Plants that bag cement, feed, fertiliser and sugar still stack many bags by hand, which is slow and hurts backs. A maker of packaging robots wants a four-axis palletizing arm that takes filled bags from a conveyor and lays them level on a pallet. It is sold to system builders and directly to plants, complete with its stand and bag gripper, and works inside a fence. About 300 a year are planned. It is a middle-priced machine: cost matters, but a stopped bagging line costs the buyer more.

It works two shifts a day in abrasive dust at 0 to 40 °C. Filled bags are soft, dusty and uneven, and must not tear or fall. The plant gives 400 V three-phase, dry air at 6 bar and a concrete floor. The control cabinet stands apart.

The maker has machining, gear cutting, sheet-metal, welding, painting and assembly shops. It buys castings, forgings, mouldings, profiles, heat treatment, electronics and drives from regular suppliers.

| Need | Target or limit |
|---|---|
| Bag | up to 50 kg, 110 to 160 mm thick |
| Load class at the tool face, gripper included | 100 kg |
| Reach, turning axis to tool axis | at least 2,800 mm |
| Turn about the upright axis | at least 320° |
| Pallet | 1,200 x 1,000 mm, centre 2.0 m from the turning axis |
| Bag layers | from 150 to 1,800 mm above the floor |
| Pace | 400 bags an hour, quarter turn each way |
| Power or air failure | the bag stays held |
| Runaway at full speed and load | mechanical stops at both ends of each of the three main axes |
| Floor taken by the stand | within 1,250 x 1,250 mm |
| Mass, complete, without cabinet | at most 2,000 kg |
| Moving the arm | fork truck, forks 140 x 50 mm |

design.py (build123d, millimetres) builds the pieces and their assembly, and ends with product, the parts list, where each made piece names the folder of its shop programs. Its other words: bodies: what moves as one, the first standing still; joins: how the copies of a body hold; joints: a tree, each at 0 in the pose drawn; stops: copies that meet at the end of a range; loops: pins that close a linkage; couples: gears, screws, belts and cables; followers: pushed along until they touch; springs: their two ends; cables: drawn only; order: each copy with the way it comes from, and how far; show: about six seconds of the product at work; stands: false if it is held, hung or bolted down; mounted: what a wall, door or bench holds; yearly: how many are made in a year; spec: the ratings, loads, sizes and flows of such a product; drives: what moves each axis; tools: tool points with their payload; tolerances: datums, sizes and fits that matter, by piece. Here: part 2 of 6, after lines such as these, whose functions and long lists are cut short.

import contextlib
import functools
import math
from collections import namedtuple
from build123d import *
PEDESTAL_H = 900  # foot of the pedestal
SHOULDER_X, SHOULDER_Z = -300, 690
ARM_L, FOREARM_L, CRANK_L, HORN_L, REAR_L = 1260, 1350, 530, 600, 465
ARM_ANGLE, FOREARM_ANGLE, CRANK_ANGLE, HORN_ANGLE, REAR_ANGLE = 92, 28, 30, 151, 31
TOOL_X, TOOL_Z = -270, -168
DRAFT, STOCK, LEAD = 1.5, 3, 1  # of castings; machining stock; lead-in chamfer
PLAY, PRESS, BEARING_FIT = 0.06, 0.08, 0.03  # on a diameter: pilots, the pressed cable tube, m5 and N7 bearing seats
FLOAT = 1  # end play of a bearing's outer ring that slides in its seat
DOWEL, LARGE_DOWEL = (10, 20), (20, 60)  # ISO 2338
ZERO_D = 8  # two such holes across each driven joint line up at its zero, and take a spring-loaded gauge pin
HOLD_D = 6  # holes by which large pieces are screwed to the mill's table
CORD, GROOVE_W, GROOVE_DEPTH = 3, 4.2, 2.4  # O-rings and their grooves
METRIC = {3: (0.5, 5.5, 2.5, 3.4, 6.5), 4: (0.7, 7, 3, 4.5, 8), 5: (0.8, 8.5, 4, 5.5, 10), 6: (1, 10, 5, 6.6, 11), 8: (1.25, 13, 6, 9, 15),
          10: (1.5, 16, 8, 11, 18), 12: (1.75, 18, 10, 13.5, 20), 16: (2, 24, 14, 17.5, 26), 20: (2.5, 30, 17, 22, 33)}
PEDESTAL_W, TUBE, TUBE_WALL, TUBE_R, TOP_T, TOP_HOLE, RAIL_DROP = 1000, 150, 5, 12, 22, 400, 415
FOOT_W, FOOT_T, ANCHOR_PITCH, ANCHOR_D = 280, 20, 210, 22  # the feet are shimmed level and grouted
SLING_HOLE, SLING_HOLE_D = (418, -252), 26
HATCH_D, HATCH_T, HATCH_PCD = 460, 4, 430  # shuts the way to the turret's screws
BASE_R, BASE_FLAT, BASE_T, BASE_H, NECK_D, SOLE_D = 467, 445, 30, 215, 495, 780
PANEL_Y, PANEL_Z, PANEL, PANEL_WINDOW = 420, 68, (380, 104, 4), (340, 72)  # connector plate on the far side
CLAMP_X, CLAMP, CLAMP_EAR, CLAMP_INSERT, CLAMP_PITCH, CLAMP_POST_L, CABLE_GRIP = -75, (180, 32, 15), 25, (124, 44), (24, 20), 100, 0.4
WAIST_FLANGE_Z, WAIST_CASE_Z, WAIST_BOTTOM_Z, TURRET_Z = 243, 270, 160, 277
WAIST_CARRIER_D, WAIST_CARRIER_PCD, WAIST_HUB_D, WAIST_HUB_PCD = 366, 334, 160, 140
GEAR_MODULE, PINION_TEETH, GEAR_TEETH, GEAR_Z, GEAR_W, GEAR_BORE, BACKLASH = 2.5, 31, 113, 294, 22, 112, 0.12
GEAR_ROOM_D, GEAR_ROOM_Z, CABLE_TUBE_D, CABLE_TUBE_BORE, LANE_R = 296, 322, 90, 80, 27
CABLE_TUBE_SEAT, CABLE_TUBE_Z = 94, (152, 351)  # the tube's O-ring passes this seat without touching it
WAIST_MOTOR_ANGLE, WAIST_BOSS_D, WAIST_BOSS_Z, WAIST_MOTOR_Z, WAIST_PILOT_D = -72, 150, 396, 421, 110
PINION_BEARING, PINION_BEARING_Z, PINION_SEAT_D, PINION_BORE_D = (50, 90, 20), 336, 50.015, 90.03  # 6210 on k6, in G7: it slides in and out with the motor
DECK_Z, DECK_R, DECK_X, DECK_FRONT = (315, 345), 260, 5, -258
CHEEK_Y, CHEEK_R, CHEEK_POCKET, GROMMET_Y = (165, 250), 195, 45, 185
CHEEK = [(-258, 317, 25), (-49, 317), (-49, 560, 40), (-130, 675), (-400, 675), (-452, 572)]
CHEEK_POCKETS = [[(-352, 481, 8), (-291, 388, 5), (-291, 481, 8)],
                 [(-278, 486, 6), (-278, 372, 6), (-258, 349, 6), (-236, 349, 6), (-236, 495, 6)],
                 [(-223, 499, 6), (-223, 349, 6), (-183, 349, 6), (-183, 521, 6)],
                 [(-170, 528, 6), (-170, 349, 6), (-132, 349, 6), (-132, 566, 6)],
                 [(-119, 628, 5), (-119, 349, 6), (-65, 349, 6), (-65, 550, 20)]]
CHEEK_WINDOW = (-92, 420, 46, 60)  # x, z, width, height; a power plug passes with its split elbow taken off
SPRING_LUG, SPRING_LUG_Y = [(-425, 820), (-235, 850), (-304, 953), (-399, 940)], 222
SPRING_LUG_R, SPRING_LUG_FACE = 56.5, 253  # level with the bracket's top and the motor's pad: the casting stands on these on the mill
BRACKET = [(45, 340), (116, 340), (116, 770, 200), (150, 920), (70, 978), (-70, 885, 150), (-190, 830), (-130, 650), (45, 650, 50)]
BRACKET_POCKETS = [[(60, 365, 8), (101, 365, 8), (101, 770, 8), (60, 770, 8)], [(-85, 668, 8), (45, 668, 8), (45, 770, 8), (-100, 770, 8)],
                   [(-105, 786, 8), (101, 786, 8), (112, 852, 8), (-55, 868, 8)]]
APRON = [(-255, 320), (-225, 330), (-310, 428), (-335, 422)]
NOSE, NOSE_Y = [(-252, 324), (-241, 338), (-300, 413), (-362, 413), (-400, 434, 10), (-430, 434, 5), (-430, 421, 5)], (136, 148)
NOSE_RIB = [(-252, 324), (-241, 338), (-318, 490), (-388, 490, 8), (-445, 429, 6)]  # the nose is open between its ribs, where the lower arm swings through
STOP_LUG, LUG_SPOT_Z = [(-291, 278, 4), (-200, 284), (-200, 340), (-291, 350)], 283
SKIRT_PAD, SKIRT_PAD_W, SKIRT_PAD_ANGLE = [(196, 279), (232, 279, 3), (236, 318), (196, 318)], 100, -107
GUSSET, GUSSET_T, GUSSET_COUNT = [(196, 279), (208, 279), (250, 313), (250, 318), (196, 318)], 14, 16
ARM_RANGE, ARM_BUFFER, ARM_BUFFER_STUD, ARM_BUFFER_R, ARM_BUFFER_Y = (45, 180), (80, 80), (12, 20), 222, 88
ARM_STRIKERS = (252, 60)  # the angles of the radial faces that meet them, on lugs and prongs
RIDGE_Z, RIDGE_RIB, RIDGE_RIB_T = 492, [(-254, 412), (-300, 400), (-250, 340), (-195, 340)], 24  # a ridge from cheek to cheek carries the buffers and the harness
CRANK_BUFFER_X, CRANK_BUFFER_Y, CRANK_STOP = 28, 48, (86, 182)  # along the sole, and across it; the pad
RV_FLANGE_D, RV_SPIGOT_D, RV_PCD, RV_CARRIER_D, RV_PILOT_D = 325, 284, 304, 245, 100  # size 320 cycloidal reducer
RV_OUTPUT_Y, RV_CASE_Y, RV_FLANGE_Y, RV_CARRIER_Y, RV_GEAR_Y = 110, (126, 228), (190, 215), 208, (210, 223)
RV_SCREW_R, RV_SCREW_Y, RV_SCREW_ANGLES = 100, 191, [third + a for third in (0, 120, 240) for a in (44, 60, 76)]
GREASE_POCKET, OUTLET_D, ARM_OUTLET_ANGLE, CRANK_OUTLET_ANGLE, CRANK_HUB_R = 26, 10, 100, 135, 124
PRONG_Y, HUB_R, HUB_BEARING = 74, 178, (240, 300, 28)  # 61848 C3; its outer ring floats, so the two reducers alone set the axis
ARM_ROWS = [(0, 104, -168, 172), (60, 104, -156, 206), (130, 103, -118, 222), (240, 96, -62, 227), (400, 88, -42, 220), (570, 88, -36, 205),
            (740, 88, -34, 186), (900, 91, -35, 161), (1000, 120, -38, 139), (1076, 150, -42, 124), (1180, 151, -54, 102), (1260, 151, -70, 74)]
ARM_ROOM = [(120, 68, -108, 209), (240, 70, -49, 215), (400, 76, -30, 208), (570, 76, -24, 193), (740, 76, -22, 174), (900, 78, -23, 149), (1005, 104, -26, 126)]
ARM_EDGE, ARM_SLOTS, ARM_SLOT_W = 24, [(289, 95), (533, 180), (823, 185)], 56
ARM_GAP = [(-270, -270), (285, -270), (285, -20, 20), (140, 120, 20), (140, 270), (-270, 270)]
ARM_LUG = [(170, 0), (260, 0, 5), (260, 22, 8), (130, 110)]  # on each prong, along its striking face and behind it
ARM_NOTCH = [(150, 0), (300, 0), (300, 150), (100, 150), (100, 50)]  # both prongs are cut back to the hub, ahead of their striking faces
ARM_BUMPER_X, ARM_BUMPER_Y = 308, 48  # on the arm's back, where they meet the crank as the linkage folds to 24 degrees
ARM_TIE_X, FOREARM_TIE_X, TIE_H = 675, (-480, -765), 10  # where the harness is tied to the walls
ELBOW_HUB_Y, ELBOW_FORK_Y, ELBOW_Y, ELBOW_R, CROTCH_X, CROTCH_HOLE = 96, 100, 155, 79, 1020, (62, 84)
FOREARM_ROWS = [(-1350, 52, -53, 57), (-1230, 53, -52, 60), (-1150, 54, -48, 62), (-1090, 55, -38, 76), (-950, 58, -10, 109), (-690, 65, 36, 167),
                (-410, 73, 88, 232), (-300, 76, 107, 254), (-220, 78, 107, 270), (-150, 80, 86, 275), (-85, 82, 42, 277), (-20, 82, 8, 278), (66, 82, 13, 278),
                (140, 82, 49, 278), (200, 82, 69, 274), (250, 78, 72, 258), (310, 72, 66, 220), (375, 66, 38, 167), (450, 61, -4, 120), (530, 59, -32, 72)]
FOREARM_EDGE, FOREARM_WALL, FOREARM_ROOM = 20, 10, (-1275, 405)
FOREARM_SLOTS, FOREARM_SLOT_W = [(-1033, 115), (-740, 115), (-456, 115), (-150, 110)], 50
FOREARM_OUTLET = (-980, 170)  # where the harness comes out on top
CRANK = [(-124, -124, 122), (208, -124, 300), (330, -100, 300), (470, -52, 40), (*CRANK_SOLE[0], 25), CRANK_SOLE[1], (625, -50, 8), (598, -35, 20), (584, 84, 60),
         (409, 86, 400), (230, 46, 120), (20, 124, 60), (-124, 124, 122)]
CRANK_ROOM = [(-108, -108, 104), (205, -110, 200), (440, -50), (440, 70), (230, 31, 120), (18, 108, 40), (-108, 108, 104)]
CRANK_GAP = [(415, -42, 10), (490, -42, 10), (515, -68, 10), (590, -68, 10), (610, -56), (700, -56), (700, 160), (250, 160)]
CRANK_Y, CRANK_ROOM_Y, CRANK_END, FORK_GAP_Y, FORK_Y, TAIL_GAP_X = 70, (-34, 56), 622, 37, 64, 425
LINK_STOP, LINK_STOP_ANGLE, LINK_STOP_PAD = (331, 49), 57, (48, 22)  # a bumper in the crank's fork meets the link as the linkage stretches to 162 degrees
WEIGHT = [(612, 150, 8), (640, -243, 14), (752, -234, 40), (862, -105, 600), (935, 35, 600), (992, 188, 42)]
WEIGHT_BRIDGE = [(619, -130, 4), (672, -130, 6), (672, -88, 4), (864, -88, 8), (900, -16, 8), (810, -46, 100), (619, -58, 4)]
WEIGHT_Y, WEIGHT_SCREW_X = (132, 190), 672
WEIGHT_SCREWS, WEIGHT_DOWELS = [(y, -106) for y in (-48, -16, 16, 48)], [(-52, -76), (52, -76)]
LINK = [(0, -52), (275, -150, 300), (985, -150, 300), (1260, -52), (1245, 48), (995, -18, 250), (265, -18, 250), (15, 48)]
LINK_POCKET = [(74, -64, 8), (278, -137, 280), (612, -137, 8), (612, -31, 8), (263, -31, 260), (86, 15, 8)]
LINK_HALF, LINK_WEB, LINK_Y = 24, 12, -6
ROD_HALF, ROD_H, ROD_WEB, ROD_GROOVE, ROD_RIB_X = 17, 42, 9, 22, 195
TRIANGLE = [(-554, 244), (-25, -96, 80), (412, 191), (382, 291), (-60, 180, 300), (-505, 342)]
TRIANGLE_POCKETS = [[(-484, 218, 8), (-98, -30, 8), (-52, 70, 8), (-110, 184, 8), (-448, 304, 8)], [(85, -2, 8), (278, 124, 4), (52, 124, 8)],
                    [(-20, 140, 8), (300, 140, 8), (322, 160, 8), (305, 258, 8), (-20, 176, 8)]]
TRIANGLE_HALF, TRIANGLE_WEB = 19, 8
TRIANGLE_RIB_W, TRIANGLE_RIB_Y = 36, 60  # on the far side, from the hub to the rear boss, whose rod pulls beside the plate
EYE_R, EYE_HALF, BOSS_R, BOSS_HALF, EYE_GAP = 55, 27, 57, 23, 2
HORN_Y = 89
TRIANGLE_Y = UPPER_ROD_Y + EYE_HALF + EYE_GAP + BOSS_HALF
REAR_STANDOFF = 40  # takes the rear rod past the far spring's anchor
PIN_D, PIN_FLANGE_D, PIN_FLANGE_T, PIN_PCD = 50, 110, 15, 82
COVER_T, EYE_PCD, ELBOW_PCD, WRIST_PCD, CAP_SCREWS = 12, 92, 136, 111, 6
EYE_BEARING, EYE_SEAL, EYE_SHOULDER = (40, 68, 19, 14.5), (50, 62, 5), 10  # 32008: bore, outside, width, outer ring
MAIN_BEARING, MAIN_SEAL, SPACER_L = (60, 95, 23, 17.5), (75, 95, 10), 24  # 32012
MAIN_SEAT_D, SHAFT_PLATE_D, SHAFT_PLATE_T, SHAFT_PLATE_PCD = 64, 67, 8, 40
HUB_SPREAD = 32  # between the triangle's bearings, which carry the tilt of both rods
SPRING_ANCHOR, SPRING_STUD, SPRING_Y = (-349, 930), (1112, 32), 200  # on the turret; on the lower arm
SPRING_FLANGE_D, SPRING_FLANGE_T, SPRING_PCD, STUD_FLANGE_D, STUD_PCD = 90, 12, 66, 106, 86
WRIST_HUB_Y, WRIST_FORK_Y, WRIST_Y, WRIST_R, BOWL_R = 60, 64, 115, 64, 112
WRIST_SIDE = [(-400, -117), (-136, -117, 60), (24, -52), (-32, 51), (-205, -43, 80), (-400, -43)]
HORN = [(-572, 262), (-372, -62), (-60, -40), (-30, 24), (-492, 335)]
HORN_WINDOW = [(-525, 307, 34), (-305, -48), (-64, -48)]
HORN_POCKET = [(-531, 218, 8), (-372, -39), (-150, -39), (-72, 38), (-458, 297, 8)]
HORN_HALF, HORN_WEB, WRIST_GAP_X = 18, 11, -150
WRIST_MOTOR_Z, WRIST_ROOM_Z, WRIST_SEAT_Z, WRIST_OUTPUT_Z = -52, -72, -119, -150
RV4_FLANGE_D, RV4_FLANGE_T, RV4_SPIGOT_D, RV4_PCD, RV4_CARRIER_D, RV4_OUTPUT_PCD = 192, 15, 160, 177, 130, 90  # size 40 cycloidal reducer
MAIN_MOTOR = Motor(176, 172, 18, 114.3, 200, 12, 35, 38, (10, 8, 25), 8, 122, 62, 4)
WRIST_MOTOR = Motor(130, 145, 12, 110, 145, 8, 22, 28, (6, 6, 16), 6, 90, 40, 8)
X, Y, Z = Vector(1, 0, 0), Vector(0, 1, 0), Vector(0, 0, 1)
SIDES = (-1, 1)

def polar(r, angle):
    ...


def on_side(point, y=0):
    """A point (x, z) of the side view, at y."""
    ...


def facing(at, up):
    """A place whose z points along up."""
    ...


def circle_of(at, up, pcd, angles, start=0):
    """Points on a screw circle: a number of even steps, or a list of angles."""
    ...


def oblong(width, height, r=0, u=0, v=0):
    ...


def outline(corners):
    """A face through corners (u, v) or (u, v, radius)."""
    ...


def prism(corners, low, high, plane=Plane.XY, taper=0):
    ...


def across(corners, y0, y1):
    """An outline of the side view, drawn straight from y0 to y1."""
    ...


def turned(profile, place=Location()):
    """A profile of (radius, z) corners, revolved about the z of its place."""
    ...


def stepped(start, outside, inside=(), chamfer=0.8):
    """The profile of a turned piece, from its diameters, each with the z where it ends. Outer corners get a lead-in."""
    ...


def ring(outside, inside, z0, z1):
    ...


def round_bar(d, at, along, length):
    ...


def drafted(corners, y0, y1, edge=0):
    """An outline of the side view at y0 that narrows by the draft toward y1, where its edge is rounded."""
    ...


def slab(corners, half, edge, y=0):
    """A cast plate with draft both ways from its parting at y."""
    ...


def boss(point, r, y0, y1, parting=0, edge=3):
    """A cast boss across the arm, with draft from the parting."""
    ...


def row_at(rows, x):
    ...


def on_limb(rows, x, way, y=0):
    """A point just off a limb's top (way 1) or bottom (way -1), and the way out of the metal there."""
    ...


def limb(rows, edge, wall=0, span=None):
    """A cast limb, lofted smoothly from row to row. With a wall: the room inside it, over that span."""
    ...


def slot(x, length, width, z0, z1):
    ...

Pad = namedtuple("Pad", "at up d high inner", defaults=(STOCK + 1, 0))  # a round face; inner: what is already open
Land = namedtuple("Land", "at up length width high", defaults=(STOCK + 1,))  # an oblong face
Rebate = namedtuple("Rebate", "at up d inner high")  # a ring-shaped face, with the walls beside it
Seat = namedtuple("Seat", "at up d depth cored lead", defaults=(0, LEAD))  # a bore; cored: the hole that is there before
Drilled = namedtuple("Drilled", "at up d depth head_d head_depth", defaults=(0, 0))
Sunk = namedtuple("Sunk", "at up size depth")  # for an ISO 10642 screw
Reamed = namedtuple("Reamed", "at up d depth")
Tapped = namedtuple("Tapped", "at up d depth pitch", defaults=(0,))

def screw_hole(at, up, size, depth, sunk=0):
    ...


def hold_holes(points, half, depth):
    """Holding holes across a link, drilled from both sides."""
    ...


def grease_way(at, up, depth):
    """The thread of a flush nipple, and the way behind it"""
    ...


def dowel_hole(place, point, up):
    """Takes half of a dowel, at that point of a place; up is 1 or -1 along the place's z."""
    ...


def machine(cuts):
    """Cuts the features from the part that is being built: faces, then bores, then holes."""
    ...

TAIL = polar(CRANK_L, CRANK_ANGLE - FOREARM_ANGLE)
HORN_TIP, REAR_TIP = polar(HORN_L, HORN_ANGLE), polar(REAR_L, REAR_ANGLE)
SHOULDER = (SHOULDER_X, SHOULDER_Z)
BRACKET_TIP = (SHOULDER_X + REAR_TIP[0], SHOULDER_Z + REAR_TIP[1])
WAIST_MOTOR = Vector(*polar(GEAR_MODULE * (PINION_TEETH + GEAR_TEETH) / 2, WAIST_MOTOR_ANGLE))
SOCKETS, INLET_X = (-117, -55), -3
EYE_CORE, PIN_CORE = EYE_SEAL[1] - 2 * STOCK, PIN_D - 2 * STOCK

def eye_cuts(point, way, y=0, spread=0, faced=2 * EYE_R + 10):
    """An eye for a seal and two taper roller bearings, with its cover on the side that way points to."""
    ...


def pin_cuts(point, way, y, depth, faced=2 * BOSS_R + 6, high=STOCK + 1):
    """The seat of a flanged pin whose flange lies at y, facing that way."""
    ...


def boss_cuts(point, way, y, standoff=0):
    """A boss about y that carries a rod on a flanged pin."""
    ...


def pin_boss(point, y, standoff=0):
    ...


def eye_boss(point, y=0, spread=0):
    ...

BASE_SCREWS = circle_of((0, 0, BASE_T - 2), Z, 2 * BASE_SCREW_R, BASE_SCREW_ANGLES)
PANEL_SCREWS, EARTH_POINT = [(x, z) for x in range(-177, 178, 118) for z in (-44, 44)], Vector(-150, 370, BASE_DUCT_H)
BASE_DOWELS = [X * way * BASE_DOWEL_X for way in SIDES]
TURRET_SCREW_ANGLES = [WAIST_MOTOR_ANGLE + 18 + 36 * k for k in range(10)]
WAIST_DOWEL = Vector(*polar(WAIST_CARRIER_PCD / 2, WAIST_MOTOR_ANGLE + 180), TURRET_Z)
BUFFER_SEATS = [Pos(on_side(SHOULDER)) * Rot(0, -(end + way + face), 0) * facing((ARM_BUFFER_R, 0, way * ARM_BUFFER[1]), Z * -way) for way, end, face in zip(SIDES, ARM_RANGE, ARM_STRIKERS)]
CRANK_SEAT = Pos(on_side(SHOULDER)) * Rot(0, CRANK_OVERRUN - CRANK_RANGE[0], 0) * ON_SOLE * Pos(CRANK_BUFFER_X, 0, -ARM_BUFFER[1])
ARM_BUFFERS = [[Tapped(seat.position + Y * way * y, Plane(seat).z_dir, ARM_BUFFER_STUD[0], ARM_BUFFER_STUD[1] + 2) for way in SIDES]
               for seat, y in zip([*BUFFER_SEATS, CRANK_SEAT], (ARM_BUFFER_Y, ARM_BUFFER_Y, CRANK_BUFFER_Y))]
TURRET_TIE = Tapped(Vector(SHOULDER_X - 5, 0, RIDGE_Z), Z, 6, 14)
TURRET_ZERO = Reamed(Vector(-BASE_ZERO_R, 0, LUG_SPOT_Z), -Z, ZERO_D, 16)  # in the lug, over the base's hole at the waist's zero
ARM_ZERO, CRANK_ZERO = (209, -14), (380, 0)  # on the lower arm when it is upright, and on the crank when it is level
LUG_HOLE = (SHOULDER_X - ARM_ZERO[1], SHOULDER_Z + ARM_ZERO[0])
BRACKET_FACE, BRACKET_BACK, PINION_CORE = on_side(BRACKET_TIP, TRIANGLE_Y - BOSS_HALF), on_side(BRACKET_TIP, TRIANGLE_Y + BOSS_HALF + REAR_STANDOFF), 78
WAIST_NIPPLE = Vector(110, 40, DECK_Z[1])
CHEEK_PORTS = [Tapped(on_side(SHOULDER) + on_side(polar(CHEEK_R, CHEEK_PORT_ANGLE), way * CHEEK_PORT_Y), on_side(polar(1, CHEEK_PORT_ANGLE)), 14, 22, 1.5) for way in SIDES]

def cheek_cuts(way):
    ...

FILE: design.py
TURRET_CUTS = [Pad(Vector(0, 0, TURRET_Z - 4), -Z, 414, inner=GEAR_ROOM_D), Seat(Vector(0, 0, TURRET_Z - 4), -Z, WAIST_CARRIER_D, 4, GEAR_ROOM_D),
               *[Tapped(p, -Z, 16, 34) for p in circle_of((0, 0, TURRET_Z), Z, WAIST_CARRIER_PCD, TURRET_SCREW_ANGLES)],
               Pad(TURRET_ZERO.at, -Z, 26), *cheek_cuts(-1), *cheek_cuts(1),
               Land(WAIST_MOTOR + Z * WAIST_BOSS_Z, Z, MAIN_MOTOR.square - 4, MAIN_MOTOR.square - 4), Seat(WAIST_MOTOR + Z * WAIST_BOSS_Z, Z, WAIST_PILOT_D, 6, PINION_CORE),
               Seat(WAIST_MOTOR + Z * (WAIST_BOSS_Z - 6), Z, PINION_BORE_D, WAIST_BOSS_Z - 6 - PINION_BEARING_Z + FLOAT, PINION_CORE),
               Seat(WAIST_MOTOR + Z * (PINION_BEARING_Z - FLOAT), Z, PINION_CORE + 2 * STOCK, PINION_BEARING_Z - GEAR_ROOM_Z, PINION_CORE, 0),
               Seat(Z * DECK_Z[1], Z, CABLE_TUBE_SEAT, DECK_Z[1] - GEAR_ROOM_Z + 1, CABLE_TUBE_SEAT - 2 * STOCK),
               *[Tapped(p, Z, 12, 28) for p in circle_of(WAIST_MOTOR + Z * WAIST_BOSS_Z, Z, MAIN_MOTOR.pcd, 4, 45)],
               Pad(BRACKET_BACK, Y, 2 * BOSS_R + 6), Seat(BRACKET_BACK, Y, PIN_D, 2 * BOSS_HALF + REAR_STANDOFF + STOCK + 1, PIN_CORE)]
TURRET_BACK_CUTS = [Pad(BRACKET_FACE, -Y, 2 * BOSS_R + 6)]
TURRET_HOLDS = hold_holes([(-203, 368), (-151, 368), (-92, 368), (-203, 480), (-151, 515), (-92, 480), (-92, 555)], CHEEK_Y[1] - CHEEK_POCKET, 42) + hold_holes([LUG_HOLE], CHEEK_Y[1], 30) + [
    Drilled(p, Z, HOLD_D, 32) for p in circle_of(Z * DECK_Z[1], Z, 2 * DECK_R - 20, [-34, -22, -12, 1, 11, 23, 33, 141, 145, 215])]
TURRET_JIG_CUTS = [*[Tapped(p, -Y, 8, 17) for p in circle_of(BRACKET_FACE, Y, PIN_PCD, 6, 30)],
                   *[hole for pair in ARM_BUFFERS for hole in pair], TURRET_TIE, TURRET_ZERO, Tapped(WAIST_NIPPLE, Z, 10, 26, 1), dowel_hole(Location(), WAIST_DOWEL, -1),
                   *CHEEK_PORTS, Reamed(on_side(LUG_HOLE, CHEEK_Y[1]), Y, ZERO_D, 30), Reamed(on_side(SHOULDER) + on_side(CRANK_ZERO, TRIANGLE_Y + BOSS_HALF), Y, ZERO_D, 20)]


def ridge_flank(seat):
    """Lower and upper corner of the face that a pair of buffers stands on."""
    down = Plane(seat).x_dir
    return [(p.X, p.Z) for p in (seat.position + down * (ARM_BUFFER[0] / 2 + 12), seat.position + down * ((RIDGE_Z - seat.position.Z) / down.Z))]


@functools.cache
def turret_skin():
    inner, outer = CHEEK_Y
    with BuildPart() as deck:
        with BuildSketch(Plane.XY.offset(DECK_Z[0])):
            with Locations((DECK_X, 0)):
                Circle(DECK_R)
            add(outline(oblong(200, 2 * outer - 4, 8, u=DECK_FRONT + 108)))
            Rectangle(3 * DECK_R, 2 * outer, mode=Mode.INTERSECT)  # flats keep the rim off the mill's table
        extrude(amount=DECK_Z[1] - DECK_Z[0])
        fillet(deck.edges().filter_by(Plane.XY), 5)
    with BuildPart() as turret:
        add(deck.part)
        add(turned([(0, TURRET_Z - 4 - STOCK), (204, TURRET_Z - 4 - STOCK), (208, 288), (236, DECK_Z[0] + 2), (0, DECK_Z[0] + 2)]))
        add(turned([(0, TURRET_Z + 1), (58, TURRET_Z + 1, 6), (70, DECK_Z[0] + 8), (WAIST_BOSS_D / 2, DECK_Z[0] + 8), (WAIST_BOSS_D / 2, WAIST_BOSS_Z), (0, WAIST_BOSS_Z)], Pos(WAIST_MOTOR)))
        add(prism(oblong(MAIN_MOTOR.square - 6, MAIN_MOTOR.square - 6, 14, WAIST_MOTOR.X, WAIST_MOTOR.Y), WAIST_BOSS_Z - 23, WAIST_BOSS_Z + STOCK))
        add([across(APRON, -inner - 5, inner + 5), across(NOSE, -NOSE_Y[0], NOSE_Y[0]), slab(STOP_LUG, 25, 3)])
        add([Rot(0, 0, 360 * (k + 0.75) / GUSSET_COUNT) * across(GUSSET, -GUSSET_T / 2, GUSSET_T / 2) for k in range(GUSSET_COUNT) if k not in (7, 12)])  # but for the lug and the motor's boss
        add(Rot(0, 0, SKIRT_PAD_ANGLE) * across(SKIRT_PAD, -SKIRT_PAD_W / 2, SKIRT_PAD_W / 2))
        ridge = [(SHOULDER_X, 385), *ridge_flank(BUFFER_SEATS[0]), *ridge_flank(BUFFER_SEATS[1])[::-1]]
        add([across(ridge, -NOSE_Y[0], NOSE_Y[0]), across([*ridge[:-1], APRON[-1]], -inner - 5, inner + 5)])
        add(CRANK_SEAT * prism(oblong(*CRANK_STOP, ARM_BUFFER[0] / 2), DECK_Z[0] - DECK_Z[1], 0))
        for way in SIDES:
            add([drafted(NOSE_RIB, *(way * y for y in NOSE_Y), 4), across(RIDGE_RIB, *(way * ARM_BUFFER_Y + side * RIDGE_RIB_T / 2 for side in SIDES))])
            add(drafted(CHEEK, way * (inner + 1), way * (outer - 1), 5))
            add(boss(SHOULDER, CHEEK_R, *sorted((way * inner, way * outer)), way * inner, 8))
            add(drafted(SPRING_LUG, way * (SPRING_LUG_Y + 1), way * (outer - 2), 4))
            add(boss(SPRING_ANCHOR, SPRING_LUG_R, *sorted((way * SPRING_LUG_Y, way * (SPRING_LUG_FACE + STOCK))), way * SPRING_LUG_Y))
            add([drafted(pocket, way * outer, way * (outer - CHEEK_POCKET), 3) for pocket in CHEEK_POCKETS], mode=Mode.SUBTRACT)
        add([slab(BRACKET, BOSS_HALF - 2, 4, TRIANGLE_Y), pin_boss(BRACKET_TIP, TRIANGLE_Y, REAR_STANDOFF)])
        add([drafted(pocket, TRIANGLE_Y - BOSS_HALF, TRIANGLE_Y + 6, 4) for pocket in BRACKET_POCKETS], mode=Mode.SUBTRACT)
    return turret.part


def turret_rooms():
    """Cored reducer seats, cable windows, and the room for the waist gears."""
    x, z, width, height = CHEEK_WINDOW
    step, rooms = RV_FLANGE_Y[0] + STOCK, []
    for way in SIDES:
        rooms.append(turned([(0, CHEEK_Y[0] - 1), (RV_SPIGOT_D / 2 - STOCK, CHEEK_Y[0] - 1), (RV_SPIGOT_D / 2 - STOCK, step), (RV_FLANGE_D / 2 - STOCK, step),
                             (RV_FLANGE_D / 2 - STOCK, CHEEK_Y[1] + 1), (0, CHEEK_Y[1] + 1)], facing(on_side(SHOULDER), Y * way)))
        rooms.append(across(oblong(width, height, 8, x, z), *sorted((way * (CHEEK_Y[0] - 1), way * (CHEEK_Y[1] - CHEEK_POCKET + 4)))))
    gears = round_bar(GEAR_ROOM_D, (0, 0, GEAR_ROOM_Z), -Z, 60).fuse(round_bar(90, WAIST_MOTOR + Z * GEAR_ROOM_Z, -Z, GEAR_ROOM_Z - GEAR_Z + 5))
    bores = [round_bar(d, at + Z * (GEAR_ROOM_Z - 1), Z, 90) for d, at in ((PINION_CORE, WAIST_MOTOR), (CABLE_TUBE_SEAT - 2 * STOCK, Vector()))]
    return [*rooms, gears, *bores, round_bar(PIN_CORE, BRACKET_BACK + Y * 5, -Y, 60 + REAR_STANDOFF)]


def make_turret():
    with BuildPart() as turret:
        add(turret_skin())
        add(turret_rooms(), mode=Mode.SUBTRACT)
        machine(TURRET_CUTS + TURRET_BACK_CUTS + TURRET_HOLDS + TURRET_JIG_CUTS)
    return turret.part


# ---------------------------------------------------------------- lower arm
def prong_cuts(at, way, pcd, faced, depth, turn=0):
    """A prong with the seat of a main bearing, and the screws of its cap."""
    return [Pad(at, Y * way, faced), Seat(at, Y * way, MAIN_BEARING[1] - BEARING_FIT, depth, MAIN_BEARING[1] - 2 * STOCK), *[Tapped(p, Y * way, 6, 15) for p in circle_of(at, Y, pcd, CAP_SCREWS, turn)]]


def stud_cuts(way):
    at, up = on_side(SPRING_STUD, way * ELBOW_Y), Y * way
    return [Pad(at, up, STUD_FLANGE_D + 12), Seat(at, up, 40, 14), *[Tapped(p, up, 6, 14) for p in circle_of(at, up, STUD_PCD, 6)]]


def grease_outlet(face, r, angle):
    """From the floor of the pocket in that face to the hub's rim."""
    up = on_side(polar(1, angle))
    at = up * r + face - face.normalized() * (GREASE_POCKET - OUTLET_D / 2 - 1)
    return [Tapped(at, up, 12, 12, 1.5), Drilled(at, up, OUTLET_D, r - RV_PILOT_D / 2 + 2)]


ARM_OUTLET = grease_outlet(Y * RV_OUTPUT_Y, HUB_R - 2, ARM_OUTLET_ANGLE)
ARM_CUTS = [Pad(Y * RV_OUTPUT_Y, Y, 2 * HUB_R + 6), Seat(Y * RV_OUTPUT_Y, Y, RV_PILOT_D, GREASE_POCKET),
            *[Tapped(p, Y, 16, 23) for p in circle_of(Y * RV_OUTPUT_Y, Y, 2 * RV_SCREW_R, RV_SCREW_ANGLES)],
            Pad(Y * -RV_OUTPUT_Y, -Y, 2 * HUB_R + 6, inner=280), Seat(Y * -RV_OUTPUT_Y, -Y, HUB_BEARING[1] + PLAY, HUB_BEARING[2] + 3 + FLOAT, HUB_BEARING[1] - 14),
            *[cut for way in SIDES for cut in prong_cuts(Vector(ARM_L, way * ELBOW_Y, 0), way, ELBOW_PCD, 2 * ELBOW_R + 10, ELBOW_Y - ELBOW_FORK_Y + 1) + stud_cuts(way)]]

ARM_HOLDS = hold_holes([(-47, -211)], RV_OUTPUT_Y, 38) + hold_holes([(300, 170), (930, 20)], 102, 32)
ARM_BUMPERS = [Tapped(*on_limb(ARM_ROWS, ARM_BUMPER_X, -1, way * ARM_BUMPER_Y), 8, 24) for way in SIDES]
ARM_TIE, ARM_TIE_WALL = Tapped(*on_limb(ARM_ROWS, ARM_TIE_X, -1), 6, 16), row_at(ARM_ROOM, ARM_TIE_X)[2] - row_at(ARM_ROWS, ARM_TIE_X)[2]
ARM_JIG_CUTS = [*ARM_BUMPERS, *ARM_OUTLET, ARM_TIE, dowel_hole(facing(Vector(), Y), (RV_SCREW_R, 0, RV_OUTPUT_Y), 1),
                Reamed(on_side(ARM_ZERO, RV_OUTPUT_Y - 10), Y, ZERO_D, 16)]


@functools.cache
def arm_skin():
    with BuildPart() as arm:
        add(limb(ARM_ROWS, ARM_EDGE))
        add([Rot(0, -ARM_STRIKERS[1], 0) * drafted(ARM_NOTCH, way * RV_OUTPUT_Y, 0) for way in SIDES], mode=Mode.SUBTRACT)
        add(boss((0, 0), HUB_R, -RV_OUTPUT_Y - STOCK, RV_OUTPUT_Y + STOCK))
        add(Rot(0, -ARM_STRIKERS[0], 0) * slab(ARM_LUG, RV_OUTPUT_Y - 2, 3))
        add(boss((ARM_L, 0), ELBOW_R + 4, -ELBOW_Y - STOCK, ELBOW_Y + STOCK))
        add(boss(SPRING_STUD, STUD_FLANGE_D / 2 + 6, -ELBOW_Y - STOCK, ELBOW_Y + STOCK))
    return arm.part


@functools.cache
def arm_room():
    """The hollow, with its slots, the gaps of both forks and the cored bores."""
    with BuildPart() as room:
        add(limb(ARM_ROOM, ARM_EDGE / 2))
        add([slot(x, length, ARM_SLOT_W, -110 if x > 300 else 100, 290) for x, length in ARM_SLOTS])
        add(across(ARM_GAP, -PRONG_Y, PRONG_Y))
        add(prism([(CROTCH_X, -ELBOW_FORK_Y, 80), (ARM_L + 130, -ELBOW_FORK_Y), (ARM_L + 130, ELBOW_FORK_Y), (CROTCH_X, ELBOW_FORK_Y, 80)], -130, 190))
        add(round_bar(CROTCH_HOLE[1], (CROTCH_X - 40, 0, CROTCH_HOLE[0]), X, 80))
        add(round_bar(MAIN_BEARING[1] - 2 * STOCK, (ARM_L, -ELBOW_Y - STOCK, 0), Y, 2 * (ELBOW_Y + STOCK)))
        add(round_bar(HUB_BEARING[1] - 14, (0, 0, 0), -Y, RV_OUTPUT_Y + STOCK))
    return room.part


def make_lower_arm():
    with BuildPart() as arm:
        add(arm_skin())
        add(arm_room(), mode=Mode.SUBTRACT)
        machine(ARM_CUTS + ARM_HOLDS + ARM_JIG_CUTS)
    return arm.part


# ---------------------------------------------------------------- forearm
def hub_cuts(x, half, r):
    """A hub with a seat for a main shaft at each end."""
    return [cut for way in SIDES for cut in (Pad(Vector(x, way * half, 0), Y * way, 2 * r + 10), Seat(Vector(x, way * half, 0), Y * way, MAIN_SEAT_D, HUB_SEAT + 1, MAIN_SEAT_D - 2 * STOCK))]


def fork_cuts(point, high=STOCK + 1, faced=2 * BOSS_R + 6):
    return [cut for way in SIDES for cut in pin_cuts(point, way, way * FORK_Y, FORK_Y - FORK_GAP_Y + 1, faced, high)]


HUB_SEAT = 42  # length of the seat at each end of a hub
FOREARM_CUTS = [*hub_cuts(0, ELBOW_HUB_Y, ELBOW_R), *hub_cuts(-FOREARM_L, WRIST_HUB_Y, WRIST_R), *fork_cuts(TAIL)]
FOREARM_HOLDS = hold_holes([(-1250, -20)], 54, 16) + hold_holes([(56, 96)], ELBOW_HUB_Y - 6, 24) + hold_holes([(385, 125)], 66, 16)
FOREARM_TIES = [Tapped(*on_limb(FOREARM_ROWS, x, 1), 6, FOREARM_WALL + 4) for x in FOREARM_TIE_X]


@functools.cache
def forearm_skin():
    with BuildPart() as forearm:
        add(limb(FOREARM_ROWS, FOREARM_EDGE))
        add(boss((0, 0), ELBOW_R, -ELBOW_HUB_Y - STOCK, ELBOW_HUB_Y + STOCK))
        add(boss((-FOREARM_L, 0), WRIST_R - 2, -WRIST_HUB_Y - STOCK, WRIST_HUB_Y + STOCK))
        add(boss(TAIL, BOSS_R + 1, -FORK_Y - STOCK, FORK_Y + STOCK))
        add(Rot(0, FOREARM_ANGLE, 0) * slab(oblong(86, 130, 14, 12, 100), ELBOW_HUB_Y - 6, 6))  # pad over the hub
    return forearm.part


def hub_core(x, half):
    r, relief = MAIN_SEAT_D / 2, half - HUB_SEAT
    return turned([(0, -half - STOCK), (r - STOCK, -half - STOCK), (r - STOCK, -relief), (r + 3, -relief), (r + 3, relief), (r - STOCK, relief),
                   (r - STOCK, half + STOCK), (0, half + STOCK)], facing((x, 0, 0), Y))


@functools.cache
def forearm_room():
    with BuildPart() as room:
        add(limb(FOREARM_ROWS, FOREARM_EDGE, FOREARM_WALL, FOREARM_ROOM))
        add(round_bar(2 * ELBOW_R - 20, (0, -ELBOW_HUB_Y, 0), Y, 2 * ELBOW_HUB_Y), mode=Mode.SUBTRACT)
        for x, length in FOREARM_SLOTS:
            belly = row_at(FOREARM_ROWS, x)[2]
            add(slot(x, length, FOREARM_SLOT_W, belly - 80, belly + 50))
        back = row_at(FOREARM_ROWS, FOREARM_OUTLET[0])[3]
        add(slot(*FOREARM_OUTLET, FOREARM_SLOT_W, back - 45, back + 70))
    return room.part


def tail_gap():
    return across([(TAIL_GAP_X, -90), (TAIL[0] + 110, -90), (TAIL[0] + 110, 190), (TAIL_GAP_X, 190)], -FORK_GAP_Y, FORK_GAP_Y)


def make_forearm():
    with BuildPart() as forearm:
        add(forearm_skin())
        add([forearm_room(), tail_gap(), hub_core(0, ELBOW_HUB_Y), hub_core(-FOREARM_L, WRIST_HUB_Y)], mode=Mode.SUBTRACT)
        machine(FOREARM_CUTS + FOREARM_HOLDS + FOREARM_TIES)
    return forearm.part


# ---------------------------------------------------------------- crank and counterweight
CRANK_FACE_Y = CRANK_Y + 1
CRANK_CUTS = [Pad(Y * -CRANK_FACE_Y, -Y, 250), Seat(Y * -CRANK_FACE_Y, -Y, RV_PILOT_D, GREASE_POCKET),
              *[Tapped(p, -Y, 16, 24) for p in circle_of(Y * -CRANK_FACE_Y, Y, 2 * RV_SCREW_R, RV_SCREW_ANGLES)],
              *fork_cuts((CRANK_L, 0), CRANK_Y - FORK_Y + 1, PIN_FLANGE_D + 3), *[Land(Vector(CRANK_END + 10, -way, -88), Y * way, 20, 110, CRANK_Y + 1) for way in SIDES]]
CRANK_HOLDS = hold_holes([(160, -70), (400, -20)], CRANK_Y, 18)
CRANK_BUMPER = Tapped(on_side(LINK_STOP, LINK_Y), on_side(polar(1, LINK_STOP_ANGLE)), 8, 25)
CRANK_OUTLET = grease_outlet(Y * -CRANK_FACE_Y, CRANK_HUB_R, CRANK_OUTLET_ANGLE)
CRANK_JIG_CUTS = [CRANK_BUMPER, *CRANK_OUTLET, *[Tapped(Vector(CRANK_END, y, z), X, 16, 36) for y, z in WEIGHT_SCREWS], *[Reamed(Vector(CRANK_END, y, z), X, 10, 10) for y, z in WEIGHT_DOWELS],
                  dowel_hole(facing(Vector(), -Y), (RV_SCREW_R, 0, CRANK_FACE_Y), 1), Reamed(on_side(CRANK_ZERO, CRANK_Y), Y, ZERO_D, CRANK_Y - CRANK_ROOM_Y[1] + 2)]
WEIGHT_CUTS = [Land(Vector(CRANK_END, 0, -92), -X, 2 * CRANK_Y + 20, 110), *[screw_hole(Vector(CRANK_END, y, z), -X, 16, WEIGHT_SCREW_X - CRANK_END + 1) for y, z in WEIGHT_SCREWS]]

WEIGHT_JIG_CUTS = [Reamed(Vector(CRANK_END, y, z), -X, 10, 11) for y, z in WEIGHT_DOWELS]
WEIGHT_HOLDS = [Drilled(Vector(x, way * y, z), X * up, HOLD_D, 66) for way in SIDES for x, y, z, up in ((619, 112, -96, -1), (638, 150, -222, -1), (764, 150, -222, 1))]


def crank_skin():
    with BuildPart() as crank:
        add(slab(CRANK, CRANK_Y, 6))
        add(boss((0, 0), 116, -CRANK_FACE_Y - STOCK, -CRANK_Y + 8, -CRANK_Y + 8, 2))
    return crank.part


def crank_room():
    stop, (width, depth) = facing(on_side(LINK_STOP), CRANK_BUMPER.up), LINK_STOP_PAD
    with BuildPart() as room:
        add([across(CRANK_ROOM, *CRANK_ROOM_Y), across(CRANK_GAP, -FORK_GAP_Y, FORK_GAP_Y)])
        add(across([(135, -100, 10), (205, -100, 100), (420, -45, 10), (420, 56, 10), (230, 22, 100), (135, 52, 10)], -CRANK_ROOM_Y[1], 0))
        add(round_bar(150, (0, 0, 0), Y, CRANK_Y))
        add(stop * prism(oblong(2 * width, 2 * FORK_GAP_Y), 0, width))
        add(stop * prism(oblong(width, 2 * CRANK_Y), -depth, 0), mode=Mode.SUBTRACT)
    return room.part


def make_crank():
    with BuildPart() as crank:
        add(crank_skin())
        add(crank_room(), mode=Mode.SUBTRACT)
        machine(CRANK_CUTS + CRANK_HOLDS + CRANK_JIG_CUTS)
    return crank.part


def weight_skin():
    with BuildPart() as weight:
        add(across(WEIGHT_BRIDGE, -WEIGHT_Y[0], WEIGHT_Y[0]))
        add([drafted(WEIGHT, way * WEIGHT_Y[0], way * WEIGHT_Y[1], 5) for way in SIDES])
    return weight.part


def make_counterweight():
    with BuildPart() as weight:
        add(weight_skin())
        machine(WEIGHT_CUTS + WEIGHT_HOLDS + WEIGHT_JIG_CUTS)
    return weight.part


# ---------------------------------------------------------------- drive link, levelling rods and triangle
LINK_CUTS = REAR_ROD_CUTS = eye_cuts((0, 0), 1) + eye_cuts((ARM_L, 0), 1)
UPPER_ROD_CUTS = eye_cuts((0, 0), 1) + eye_cuts((FOREARM_L, 0), -1)
TRIANGLE_HUB_Y = EYE_HALF - BOSS_HALF
TRIANGLE_CUTS = eye_cuts((0, 0), 1, TRIANGLE_HUB_Y, HUB_SPREAD) + boss_cuts(HORN_TIP, 1, 0) + boss_cuts(REAR_TIP, -1, 0, REAR_STANDOFF)

LINK_GREASE = [cut for x in (0, ARM_L) for cut in grease_way(Vector(x, EYE_SHOULDER + EYE_BEARING[2] - EYE_HALF, -EYE_R), -Z, EYE_R - EYE_BEARING[1] / 2 + 1)]
LINK_HOLDS = hold_holes([(130, -45), (ARM_L - 130, -45)], LINK_WEB, LINK_WEB + 1)
ROD_HOLDS = hold_holes([(120, 0), (ARM_L - 80, 0)], ROD_WEB, ROD_WEB + 1)
TRIANGLE_HOLDS = hold_holes([(-330, 190), (250, 200), (-90, 60)], TRIANGLE_WEB, TRIANGLE_WEB + 1)


def link_skin():
    with BuildPart() as link:
        add([slab(LINK, LINK_HALF, 4), eye_boss((0, 0)), eye_boss((ARM_L, 0))])
        pockets = [LINK_POCKET, [(ARM_L - x, z, r) for x, z, r in LINK_POCKET]]
        add([drafted(pocket, way * LINK_HALF, way * LINK_WEB, 5) for pocket in pockets for way in SIDES], mode=Mode.SUBTRACT)
    return link.part


def make_drive_link():
    with BuildPart() as link:
        add(link_skin())
        machine(LINK_CUTS + LINK_HOLDS + LINK_GREASE)
    return link.part


def rod_skin(length, rib):
    edge = [(10, 44, 0), (105, ROD_H / 2, 200), (length - 105, ROD_H / 2, 200), (length - 10, 44, 0)]
    grooves = [(70, rib - 8), (rib + 8, length - 70)]
    with BuildPart() as rod:
        add([slab(edge + [(x, -z, r) for x, z, r in edge[::-1]], ROD_HALF, 4), eye_boss((0, 0)), eye_boss((length, 0))])
        add([drafted(oblong(b - a, ROD_GROOVE, 8, (a + b) / 2), way * ROD_HALF, way * ROD_WEB, 4) for a, b in grooves for way in SIDES], mode=Mode.SUBTRACT)
    return rod.part


def make_rear_rod():
    with BuildPart() as rod:
        add(rod_skin(ARM_L, ROD_RIB_X))
        machine(REAR_ROD_CUTS + ROD_HOLDS)
    return rod.part


def make_upper_rod():
    with BuildPart() as rod:
        add(rod_skin(FOREARM_L, FOREARM_L - ROD_RIB_X))
        machine(UPPER_ROD_CUTS + ROD_HOLDS)
    return rod.part


def triangle_skin():
    with BuildPart() as triangle:
        add([slab(TRIANGLE, TRIANGLE_HALF, 4), eye_boss((0, 0), TRIANGLE_HUB_Y, HUB_SPREAD), pin_boss(HORN_TIP, 0), pin_boss(REAR_TIP, 0, REAR_STANDOFF)])
        add([drafted(pocket, way * TRIANGLE_HALF, way * TRIANGLE_WEB, 3) for pocket in TRIANGLE_POCKETS for way in SIDES], mode=Mode.SUBTRACT)
        add(Rot(0, -REAR_ANGLE, 0) * drafted(oblong(REAR_L, TRIANGLE_RIB_W, u=REAR_L / 2), TRIANGLE_WEB - 1, TRIANGLE_RIB_Y, 4))
    return triangle.part


def make_triangle():
    with BuildPart() as triangle:
        add(triangle_skin())
        machine(TRIANGLE_CUTS + TRIANGLE_HOLDS)
    return triangle.part


# ---------------------------------------------------------------- wrist body
WRIST_NIPPLE, TOOL_ZERO_R = Vector(TOOL_X + 35, BOWL_R, -85), 109
WRIST_CLIPS = [Vector(WRIST_GAP_X, way * 20, -75) for way in SIDES]
WRIST_CUTS = [Pad(Vector(TOOL_X, 0, WRIST_SEAT_Z), -Z, RV4_FLANGE_D + 10, inner=RV4_SPIGOT_D - 2 * STOCK),
              Seat(Vector(TOOL_X, 0, WRIST_SEAT_Z), -Z, RV4_SPIGOT_D, 28, RV4_SPIGOT_D - 2 * STOCK),
              Seat(Vector(TOOL_X, 0, WRIST_ROOM_Z), -Z, WRIST_MOTOR.spigot, 24, WRIST_MOTOR.spigot - 2 * STOCK),
              *[Tapped(p, -Z, 8, 18) for p in circle_of((TOOL_X, 0, WRIST_SEAT_Z), Z, RV4_PCD, 8, 22.5)],
              *[cut for way in SIDES for cut in prong_cuts(Y * way * WRIST_Y, way, WRIST_PCD, 2 * WRIST_R + 12, WRIST_Y - WRIST_FORK_Y + 1, 90)],
              *boss_cuts(HORN_TIP, -1, HORN_Y)]
WRIST_BACK_CUTS = [Pad(Vector(TOOL_X, 0, WRIST_MOTOR_Z), Z, 170, inner=WRIST_MOTOR.spigot)]  # under the horn: faced from below, through its bore
WRIST_HOLDS = [*hold_holes([(-110, -55)], BOWL_R, 52), *[Drilled(on_side(p, HORN_Y + HORN_WEB), Y, HOLD_D, 25) for p in ((-470, 215), (-392, 30))],
               *[Drilled(Vector(WRIST_GAP_X - 11, way * y, WRIST_MOTOR_Z + STOCK), Z, HOLD_D, 72) for way in SIDES for y in (14, 32, 50)]]
WRIST_JIG_CUTS = [*[Tapped(p, Z, 8, 10) for p in circle_of((TOOL_X, 0, WRIST_MOTOR_Z), Z, WRIST_MOTOR.pcd, 4, 45)], *[Tapped(p, X, 4, 8) for p in WRIST_CLIPS],
                  Drilled(WRIST_NIPPLE, Y, 6, 48), Tapped(WRIST_NIPPLE, Y, 10, 12, 1), Reamed(Vector(TOOL_X + TOOL_ZERO_R, 0, WRIST_SIDE[0][1]), -Z, ZERO_D, 16)]


@functools.cache
def wrist_skin():
    front = TOOL_X - BOWL_R
    with BuildPart() as horn:
        add(slab(HORN, HORN_HALF, 4, HORN_Y))
        add([drafted(HORN_POCKET, HORN_Y + way * HORN_HALF, HORN_Y + way * HORN_WEB, 3) for way in SIDES], mode=Mode.SUBTRACT)
        add([drafted(HORN_WINDOW, HORN_Y + way * HORN_HALF, HORN_Y) for way in SIDES], mode=Mode.SUBTRACT)
    with BuildPart() as wrist:
        add(across(WRIST_SIDE, -BOWL_R - 1, BOWL_R + 1))
        add(prism([(front, -BOWL_R, BOWL_R), (100, -BOWL_R), (100, BOWL_R), (front, BOWL_R, 12)], -200, 100), mode=Mode.INTERSECT)
        add([horn.part, pin_boss(HORN_TIP, HORN_Y), boss((0, 0), WRIST_R + 3, -WRIST_Y - STOCK, WRIST_Y + STOCK)])
        add(prism(oblong(400, 2 * WRIST_FORK_Y, 30, WRIST_GAP_X + 200), -200, 100), mode=Mode.SUBTRACT)
        add(prism(oblong(200, WRIST_MOTOR.square + 8, 16, TOOL_X + 90), WRIST_MOTOR_Z + STOCK, 100), mode=Mode.SUBTRACT)
        add(round_bar(174, (TOOL_X, 0, WRIST_MOTOR_Z + STOCK), Z, 14), mode=Mode.SUBTRACT)
        add(round_bar(RV4_FLANGE_D + 6, (TOOL_X, 0, WRIST_SEAT_Z - STOCK), Z, 10))
    return wrist.part


def wrist_rooms():
    r, top = RV4_SPIGOT_D / 2 - STOCK, WRIST_MOTOR.spigot / 2 - STOCK
    return [turned([(0, -140), (r, -140), (r, WRIST_ROOM_Z, 5), (top, WRIST_ROOM_Z), (top, -40), (0, -40)], Pos(TOOL_X, 0, 0)),
            round_bar(MAIN_BEARING[1] - 2 * STOCK, (0, -WRIST_Y - 10, 0), Y, 2 * WRIST_Y + 20)]


def make_wrist_body():
    with BuildPart() as wrist:
        add(wrist_skin())
        add(wrist_rooms(), mode=Mode.SUBTRACT)
        machine(WRIST_CUTS + WRIST_BACK_CUTS + WRIST_HOLDS + WRIST_JIG_CUTS)
    return wrist.part


# ================================================================ pedestal, welded from tube and plate
LEG_L, RAIL_L, LEG_AT = PEDESTAL_H - TOP_T - FOOT_T, PEDESTAL_W - 2 * TUBE, (PEDESTAL_W - TUBE) / 2
HATCH_SCREWS = circle_of(Vector(), Z, HATCH_PCD, 8)
TOP_SEAT = [Rebate(Z * TOP_T, Z, 2 * BASE_R + 12, SOLE_D - 10, STOCK)]  # faced for the base's sole after welding
TOP_CUTS = [*[Tapped(Vector(p.X, p.Y, TOP_T), Z, 16, TOP_T + 5) for p in BASE_SCREWS], *[Reamed(p + Z * TOP_T, Z, LARGE_DOWEL[0], TOP_T + 1) for p in BASE_DOWELS]]
HATCH_CUTS = [Tapped(p, -Z, 6, TOP_T + STOCK + 3) for p in HATCH_SCREWS]
TUBE_VENT = [Drilled(Vector(-TUBE / 2, 0, 80), -X, 6, TUBE_WALL + 1)]


def square_tube(length):
    with BuildPart() as tube:
        with BuildSketch():
            RectangleRounded(TUBE, TUBE, TUBE_R)
            RectangleRounded(TUBE - 2 * TUBE_WALL, TUBE - 2 * TUBE_WALL, TUBE_R - TUBE_WALL, mode=Mode.SUBTRACT)
        extrude(amount=length)
        machine(TUBE_VENT)
    return tube.part


def make_pedestal_leg():
    return square_tube(LEG_L)


def make_pedestal_rail():
    return square_tube(RAIL_L)


def make_pedestal_top():
    with BuildPart() as top:
        with BuildSketch():
            RectangleRounded(PEDESTAL_W, PEDESTAL_W, TUBE_R)
            Circle(TOP_HOLE / 2, mode=Mode.SUBTRACT)
            with Locations(*[Vector(SLING_HOLE) * way for way in SIDES]):
                Circle(SLING_HOLE_D / 2, mode=Mode.SUBTRACT)
        extrude(amount=TOP_T + STOCK)
        machine(TOP_SEAT + TOP_CUTS + HATCH_CUTS)
    return top.part


def make_pedestal_hatch():
    with BuildPart() as hatch:
        with BuildSketch():
            Circle(HATCH_D / 2)
            with Locations(*HATCH_SCREWS):
                Circle(METRIC[6][3] / 2, mode=Mode.SUBTRACT)
        extrude(amount=HATCH_T)
    return hatch.part


def make_pedestal_foot():
    with BuildPart() as foot:
        with BuildSketch():
            RectangleRounded(FOOT_W, FOOT_W, TUBE_R)
            with GridLocations(ANCHOR_PITCH, ANCHOR_PITCH, 2, 2):
                Circle(ANCHOR_D / 2, mode=Mode.SUBTRACT)
        extrude(amount=FOOT_T)
    return foot.part


# ================================================================ connector plate and battery board
SOCKET_D, SOCKET_FLANGE, SOCKET_PITCH, INLET_D, GASKET_T = 44, 57, 44, 20, 2
BOARD, BOARD_X, BOARD_PITCH, BOARD_PLUG_X, POST_L = (90, 58, 1.6), 100, (80, 48), -37, 10
LID, LID_WINDOW, LID_PITCH = (130, 76), (96, 62), (114, 56)  # the lid carries the board; the cells are changed with the cabinet switched on
LID_HOLES = [corner[:2] for corner in oblong(*LID_PITCH)]
CLAMP_POSTS = [Vector(way * (CLAMP[0] / 2 - 8), 18) for way in SIDES]
BOARD_HOLES = [corner[:2] for corner in oblong(*BOARD_PITCH)]
CELLS, HOLDER_HOLES, HOLDER_HOLE_D = [(-14, 9.5), (-14, -9.5)], [(2.75, 6), (49.25, -6)], 2.6  # two AA holders
SOCKET_HOLES = [corner[:2] for corner in oblong(SOCKET_PITCH, SOCKET_PITCH)]
PANEL_CUTS = [*[Tapped(Vector(x + u, v, PANEL[2]), Z, 4, PANEL[2] + 2) for x in SOCKETS for u, v in SOCKET_HOLES],
              *[Tapped(Vector(BOARD_X + u, v, PANEL[2]), Z, 4, PANEL[2] + 2) for u, v in LID_HOLES], Tapped(Vector(INLET_X, 0, PANEL[2]), Z, INLET_D, PANEL[2] + 4, 1.5),
              *[screw_hole(p + (CLAMP_X, 0, PANEL[2]), Z, 6, PANEL[2] + 1) for p in CLAMP_POSTS]]
LID_CUTS = [Tapped(Vector(u, v, PANEL[2]), Z, 3, PANEL[2] + 2) for u, v in BOARD_HOLES]
CLAMP_POST_THREADS = [Tapped(Vector(), -Z, 6, 12), Tapped(Z * CLAMP_POST_L, Z, 6, 12)]
CLAMP_SCREW_X = CLAMP_INSERT[0] / 2 + 8  # each bar has a hole at one end and a thread at the other
CLAMP_CUTS = [screw_hole(Vector(CLAMP_SCREW_X, CLAMP_EAR, CLAMP[2] / 2), Y, 6, CLAMP_EAR + 1), Tapped(Vector(-CLAMP_SCREW_X, 0, CLAMP[2] / 2), -Y, 6, 16),
              *[screw_hole(p + Z * CLAMP[2], Z, 6, CLAMP[2] + 1) for p in CLAMP_POSTS]]


def make_connector_plate():
    with BuildPart() as plate:
        with BuildSketch():
            RectangleRounded(*PANEL[:2], 6)
            with Locations(*[(x, 0) for x in SOCKETS]):
                Circle(SOCKET_D / 2 + 0.3, mode=Mode.SUBTRACT)
            with Locations(*PANEL_SCREWS):
                Circle(METRIC[6][3] / 2, mode=Mode.SUBTRACT)
            with Locations((BOARD_X, 0)):
                RectangleRounded(*LID_WINDOW, 3, mode=Mode.SUBTRACT)
        extrude(amount=PANEL[2])
        machine(PANEL_CUTS)
    return plate.part


def make_plate_gasket():
    with BuildPart() as gasket:
        with BuildSketch():
            RectangleRounded(*PANEL[:2], 6)
            RectangleRounded(*PANEL_WINDOW, 12, mode=Mode.SUBTRACT)
            with Locations(*PANEL_SCREWS):
                Circle(METRIC[6][3] / 2, mode=Mode.SUBTRACT)
        extrude(amount=GASKET_T)
    return gasket.part


def make_battery_lid():
    with BuildPart() as lid:
        with BuildSketch():
            RectangleRounded(*LID, 6)
            with Locations(*LID_HOLES):
                Circle(METRIC[4][3] / 2, mode=Mode.SUBTRACT)
        extrude(amount=PANEL[2])
        machine(LID_CUTS)
    return lid.part


def make_lid_gasket():
    with BuildPart() as gasket:
        with BuildSketch():
            RectangleRounded(*LID, 6)
            RectangleRounded(*LID_WINDOW, 3, mode=Mode.SUBTRACT)
            with Locations(*LID_HOLES):
                Circle(METRIC[4][3] / 2, mode=Mode.SUBTRACT)
        extrude(amount=GASKET_T)
    return gasket.part


def make_harness_clamp():
    length, height, thickness = CLAMP
    with BuildPart() as bar:
        with BuildSketch():
            Rectangle(CLAMP_INSERT[0], height, align=(Align.CENTER, Align.MIN))
            Rectangle(length, CLAMP_EAR, align=(Align.CENTER, Align.MIN))
            RectangleRounded(CLAMP_INSERT[0], CLAMP_INSERT[1] - 2 * CABLE_GRIP, 12, mode=Mode.SUBTRACT)
        extrude(amount=thickness)
        machine(CLAMP_CUTS)
    return bar.part


def make_battery_board():
    with BuildPart() as board:
        with BuildSketch():
            Rectangle(*BOARD[:2])
            with Locations(*BOARD_HOLES):
                Circle(1.6, mode=Mode.SUBTRACT)
            with Locations(*CELLS), Locations(*HOLDER_HOLES):
                Circle(HOLDER_HOLE_D / 2, mode=Mode.SUBTRACT)
        extrude(amount=BOARD[2])
    return board.part


# ================================================================ turned pieces
def lathe_piece(profile, cuts=()):
    with BuildPart() as piece:
        revolve(Plane.XZ * outline(profile), Axis.Z)
        machine(cuts)
    return piece.part


def gear_outline(teeth):
    """Involute teeth with a pressure angle of 20 degrees; one tooth stands on +x."""
    pitch, pressure = GEAR_MODULE * teeth / 2, math.radians(20)
    base, tip, root = pitch * math.cos(pressure), pitch + GEAR_MODULE, pitch - 1.25 * GEAR_MODULE

    def half_angle(r):
        roll = math.acos(min(base / r, 1))
        return math.degrees((math.pi * GEAR_MODULE / 2 - BACKLASH) / (2 * pitch) + math.tan(pressure) - pressure - math.tan(roll) + roll)
    foot, edges = max(base, root + 0.4), []
    for k in range(teeth):
        middle = 360 * k / teeth
        up, down = ([polar(r, middle + way * half_angle(max(r, foot))) for r in (root, foot, pitch, tip + 0.2)] for way in SIDES)
        edges += [Edge.make_line(*up[:2]), Edge.make_three_point_arc(*up[1:]), Edge.make_line(up[3], down[3]), Edge.make_three_point_arc(*down[:0:-1]),
                  Edge.make_line(down[1], down[0]), Edge.make_line(down[0], polar(root, middle + 360 / teeth - half_angle(foot)))]
    return Face(Wire(edges))


def keyway(shaft, key, z0, z1):
    """DIN 6885 keyway in a hub, toward +x."""
    reach = keyway_reach(shaft, key)
    return prism(oblong(reach, key[0], u=reach / 2), z0, z1)


def keyway_reach(shaft, key):
    return shaft / 2 + key[1] - KEY_DEPTH[key[0]] + 0.3


# ---------------------------------------------------------------- waist
KEY_DEPTH = {6: 3.5, 8: 4, 10: 5}
PINION_Z, PINION_FLOOR = (GEAR_Z - 1, GEAR_Z + GEAR_W + 1), GEAR_Z + 20
CENTRE_GEAR = stepped(0, [(GEAR_MODULE * (GEAR_TEETH + 2), GEAR_W)], [(GEAR_BORE, GEAR_W)])
CENTRE_GEAR_CUTS = [Sunk(p, Z, 8, GEAR_W + 1) for p in circle_of(Z * GEAR_W, Z, WAIST_HUB_PCD, 6)]
WAIST_PINION = stepped(PINION_Z[0], [(GEAR_MODULE * (PINION_TEETH + 2), PINION_Z[1]), (58, PINION_BEARING_Z), (PINION_SEAT_D, PINION_BEARING_Z + 22), (49.8, WAIST_MOTOR_Z - 6)],
                       [(48, PINION_FLOOR), (MAIN_MOTOR.shaft, WAIST_MOTOR_Z - 6)])
CABLE_TUBE = stepped(CABLE_TUBE_Z[0], [(CABLE_TUBE_D - 0.2, GEAR_ROOM_Z), (CABLE_TUBE_SEAT + PRESS, DECK_Z[1]), (CABLE_TUBE_SEAT + 8, CABLE_TUBE_Z[1])], [(CABLE_TUBE_BORE, CABLE_TUBE_Z[1])])
TUBE_GROOVE = (85, 170, GROOVE_W)  # for the O-ring that keeps the waist's grease out of the base: diameter, z, width
WAIST_ADAPTER_T = WAIST_MOTOR_Z - WAIST_BOSS_Z
WAIST_ADAPTER = stepped(-5, [(WAIST_PILOT_D - PLAY, 0), (232, WAIST_ADAPTER_T)], [(PINION_BEARING[1] + 2, WAIST_ADAPTER_T - 6), (MAIN_MOTOR.spigot, WAIST_ADAPTER_T)])
WAIST_ADAPTER_FLATS = [Land(Vector(*polar(MAIN_MOTOR.square / 2 + out, a), -0.4), Z, *((180, 20) if a % 180 else (20, 180)), WAIST_ADAPTER_T + 1)
                       for out in (24, 10) for a in (0, 90, 180, 270)]
WAIST_ADAPTER_CUTS = [screw_hole(p, Z, 12, WAIST_ADAPTER_T + 1) for p in circle_of(Z * WAIST_ADAPTER_T, Z, MAIN_MOTOR.pcd, 4, 45)]


def make_centre_gear():
    with BuildPart() as gear:
        revolve(Plane.XZ * outline(CENTRE_GEAR), Axis.Z)
        machine(CENTRE_GEAR_CUTS)
        extrude(Pos(0, 0, -1) * gear_outline(GEAR_TEETH), GEAR_W + 2, mode=Mode.INTERSECT)
    return gear.part


def make_waist_pinion():
    with BuildPart() as pinion:
        revolve(Plane.XZ * outline(WAIST_PINION), Axis.Z)
        extrude(gear_outline(PINION_TEETH), WAIST_MOTOR_Z, mode=Mode.INTERSECT)
        add(keyway(MAIN_MOTOR.shaft, MAIN_MOTOR.key, PINION_FLOOR - 1, WAIST_MOTOR_Z), mode=Mode.SUBTRACT)
    return pinion.part


def make_cable_tube():
    d, z, width = TUBE_GROOVE
    with BuildPart() as tube:
        revolve(Plane.XZ * outline(CABLE_TUBE), Axis.Z)
        add(ring(CABLE_TUBE_D + 2, d, z, z + width), mode=Mode.SUBTRACT)
    return tube.part


def make_waist_adapter():
    return lathe_piece(WAIST_ADAPTER, WAIST_ADAPTER_FLATS + WAIST_ADAPTER_CUTS)


# ---------------------------------------------------------------- shoulder: z is the distance from the arm's middle plane
HUB_BEARING_Y = RV_OUTPUT_Y - 3 - HUB_BEARING[2]
SPOOL_GROOVE = (95, CRANK_FACE_Y - 13, GROOVE_W)  # for the O-ring on its pilot in the crank: diameter, z, width
SPOOL = stepped(CRANK_FACE_Y - 16, [(RV_PILOT_D - PLAY, CRANK_FACE_Y), (HUB_BEARING[0] + BEARING_FIT, RV_OUTPUT_Y - 3), (HUB_BEARING[0] + 12, RV_OUTPUT_Y)],
                [(80, RV_OUTPUT_Y - 6), (RV_PILOT_D, RV_OUTPUT_Y)])
SPOOL_CUTS = [*[screw_hole(p, Z, 16, RV_OUTPUT_Y - CRANK_FACE_Y + 1) for p in circle_of(Z * RV_OUTPUT_Y, Z, 2 * RV_SCREW_R, RV_SCREW_ANGLES)],
              *[dowel_hole(Location(), (RV_SCREW_R, 0, z), up) for z, up in zip((CRANK_FACE_Y, RV_OUTPUT_Y), SIDES)]]
ADAPTER_SCREW_Y, ADAPTER_FLOOR_Y, ADAPTER_CROWN_Y = 253, 236, 265
ADAPTER_PORTS = circle_of(Z * ADAPTER_CROWN_Y, Z, 232, 2, 72)
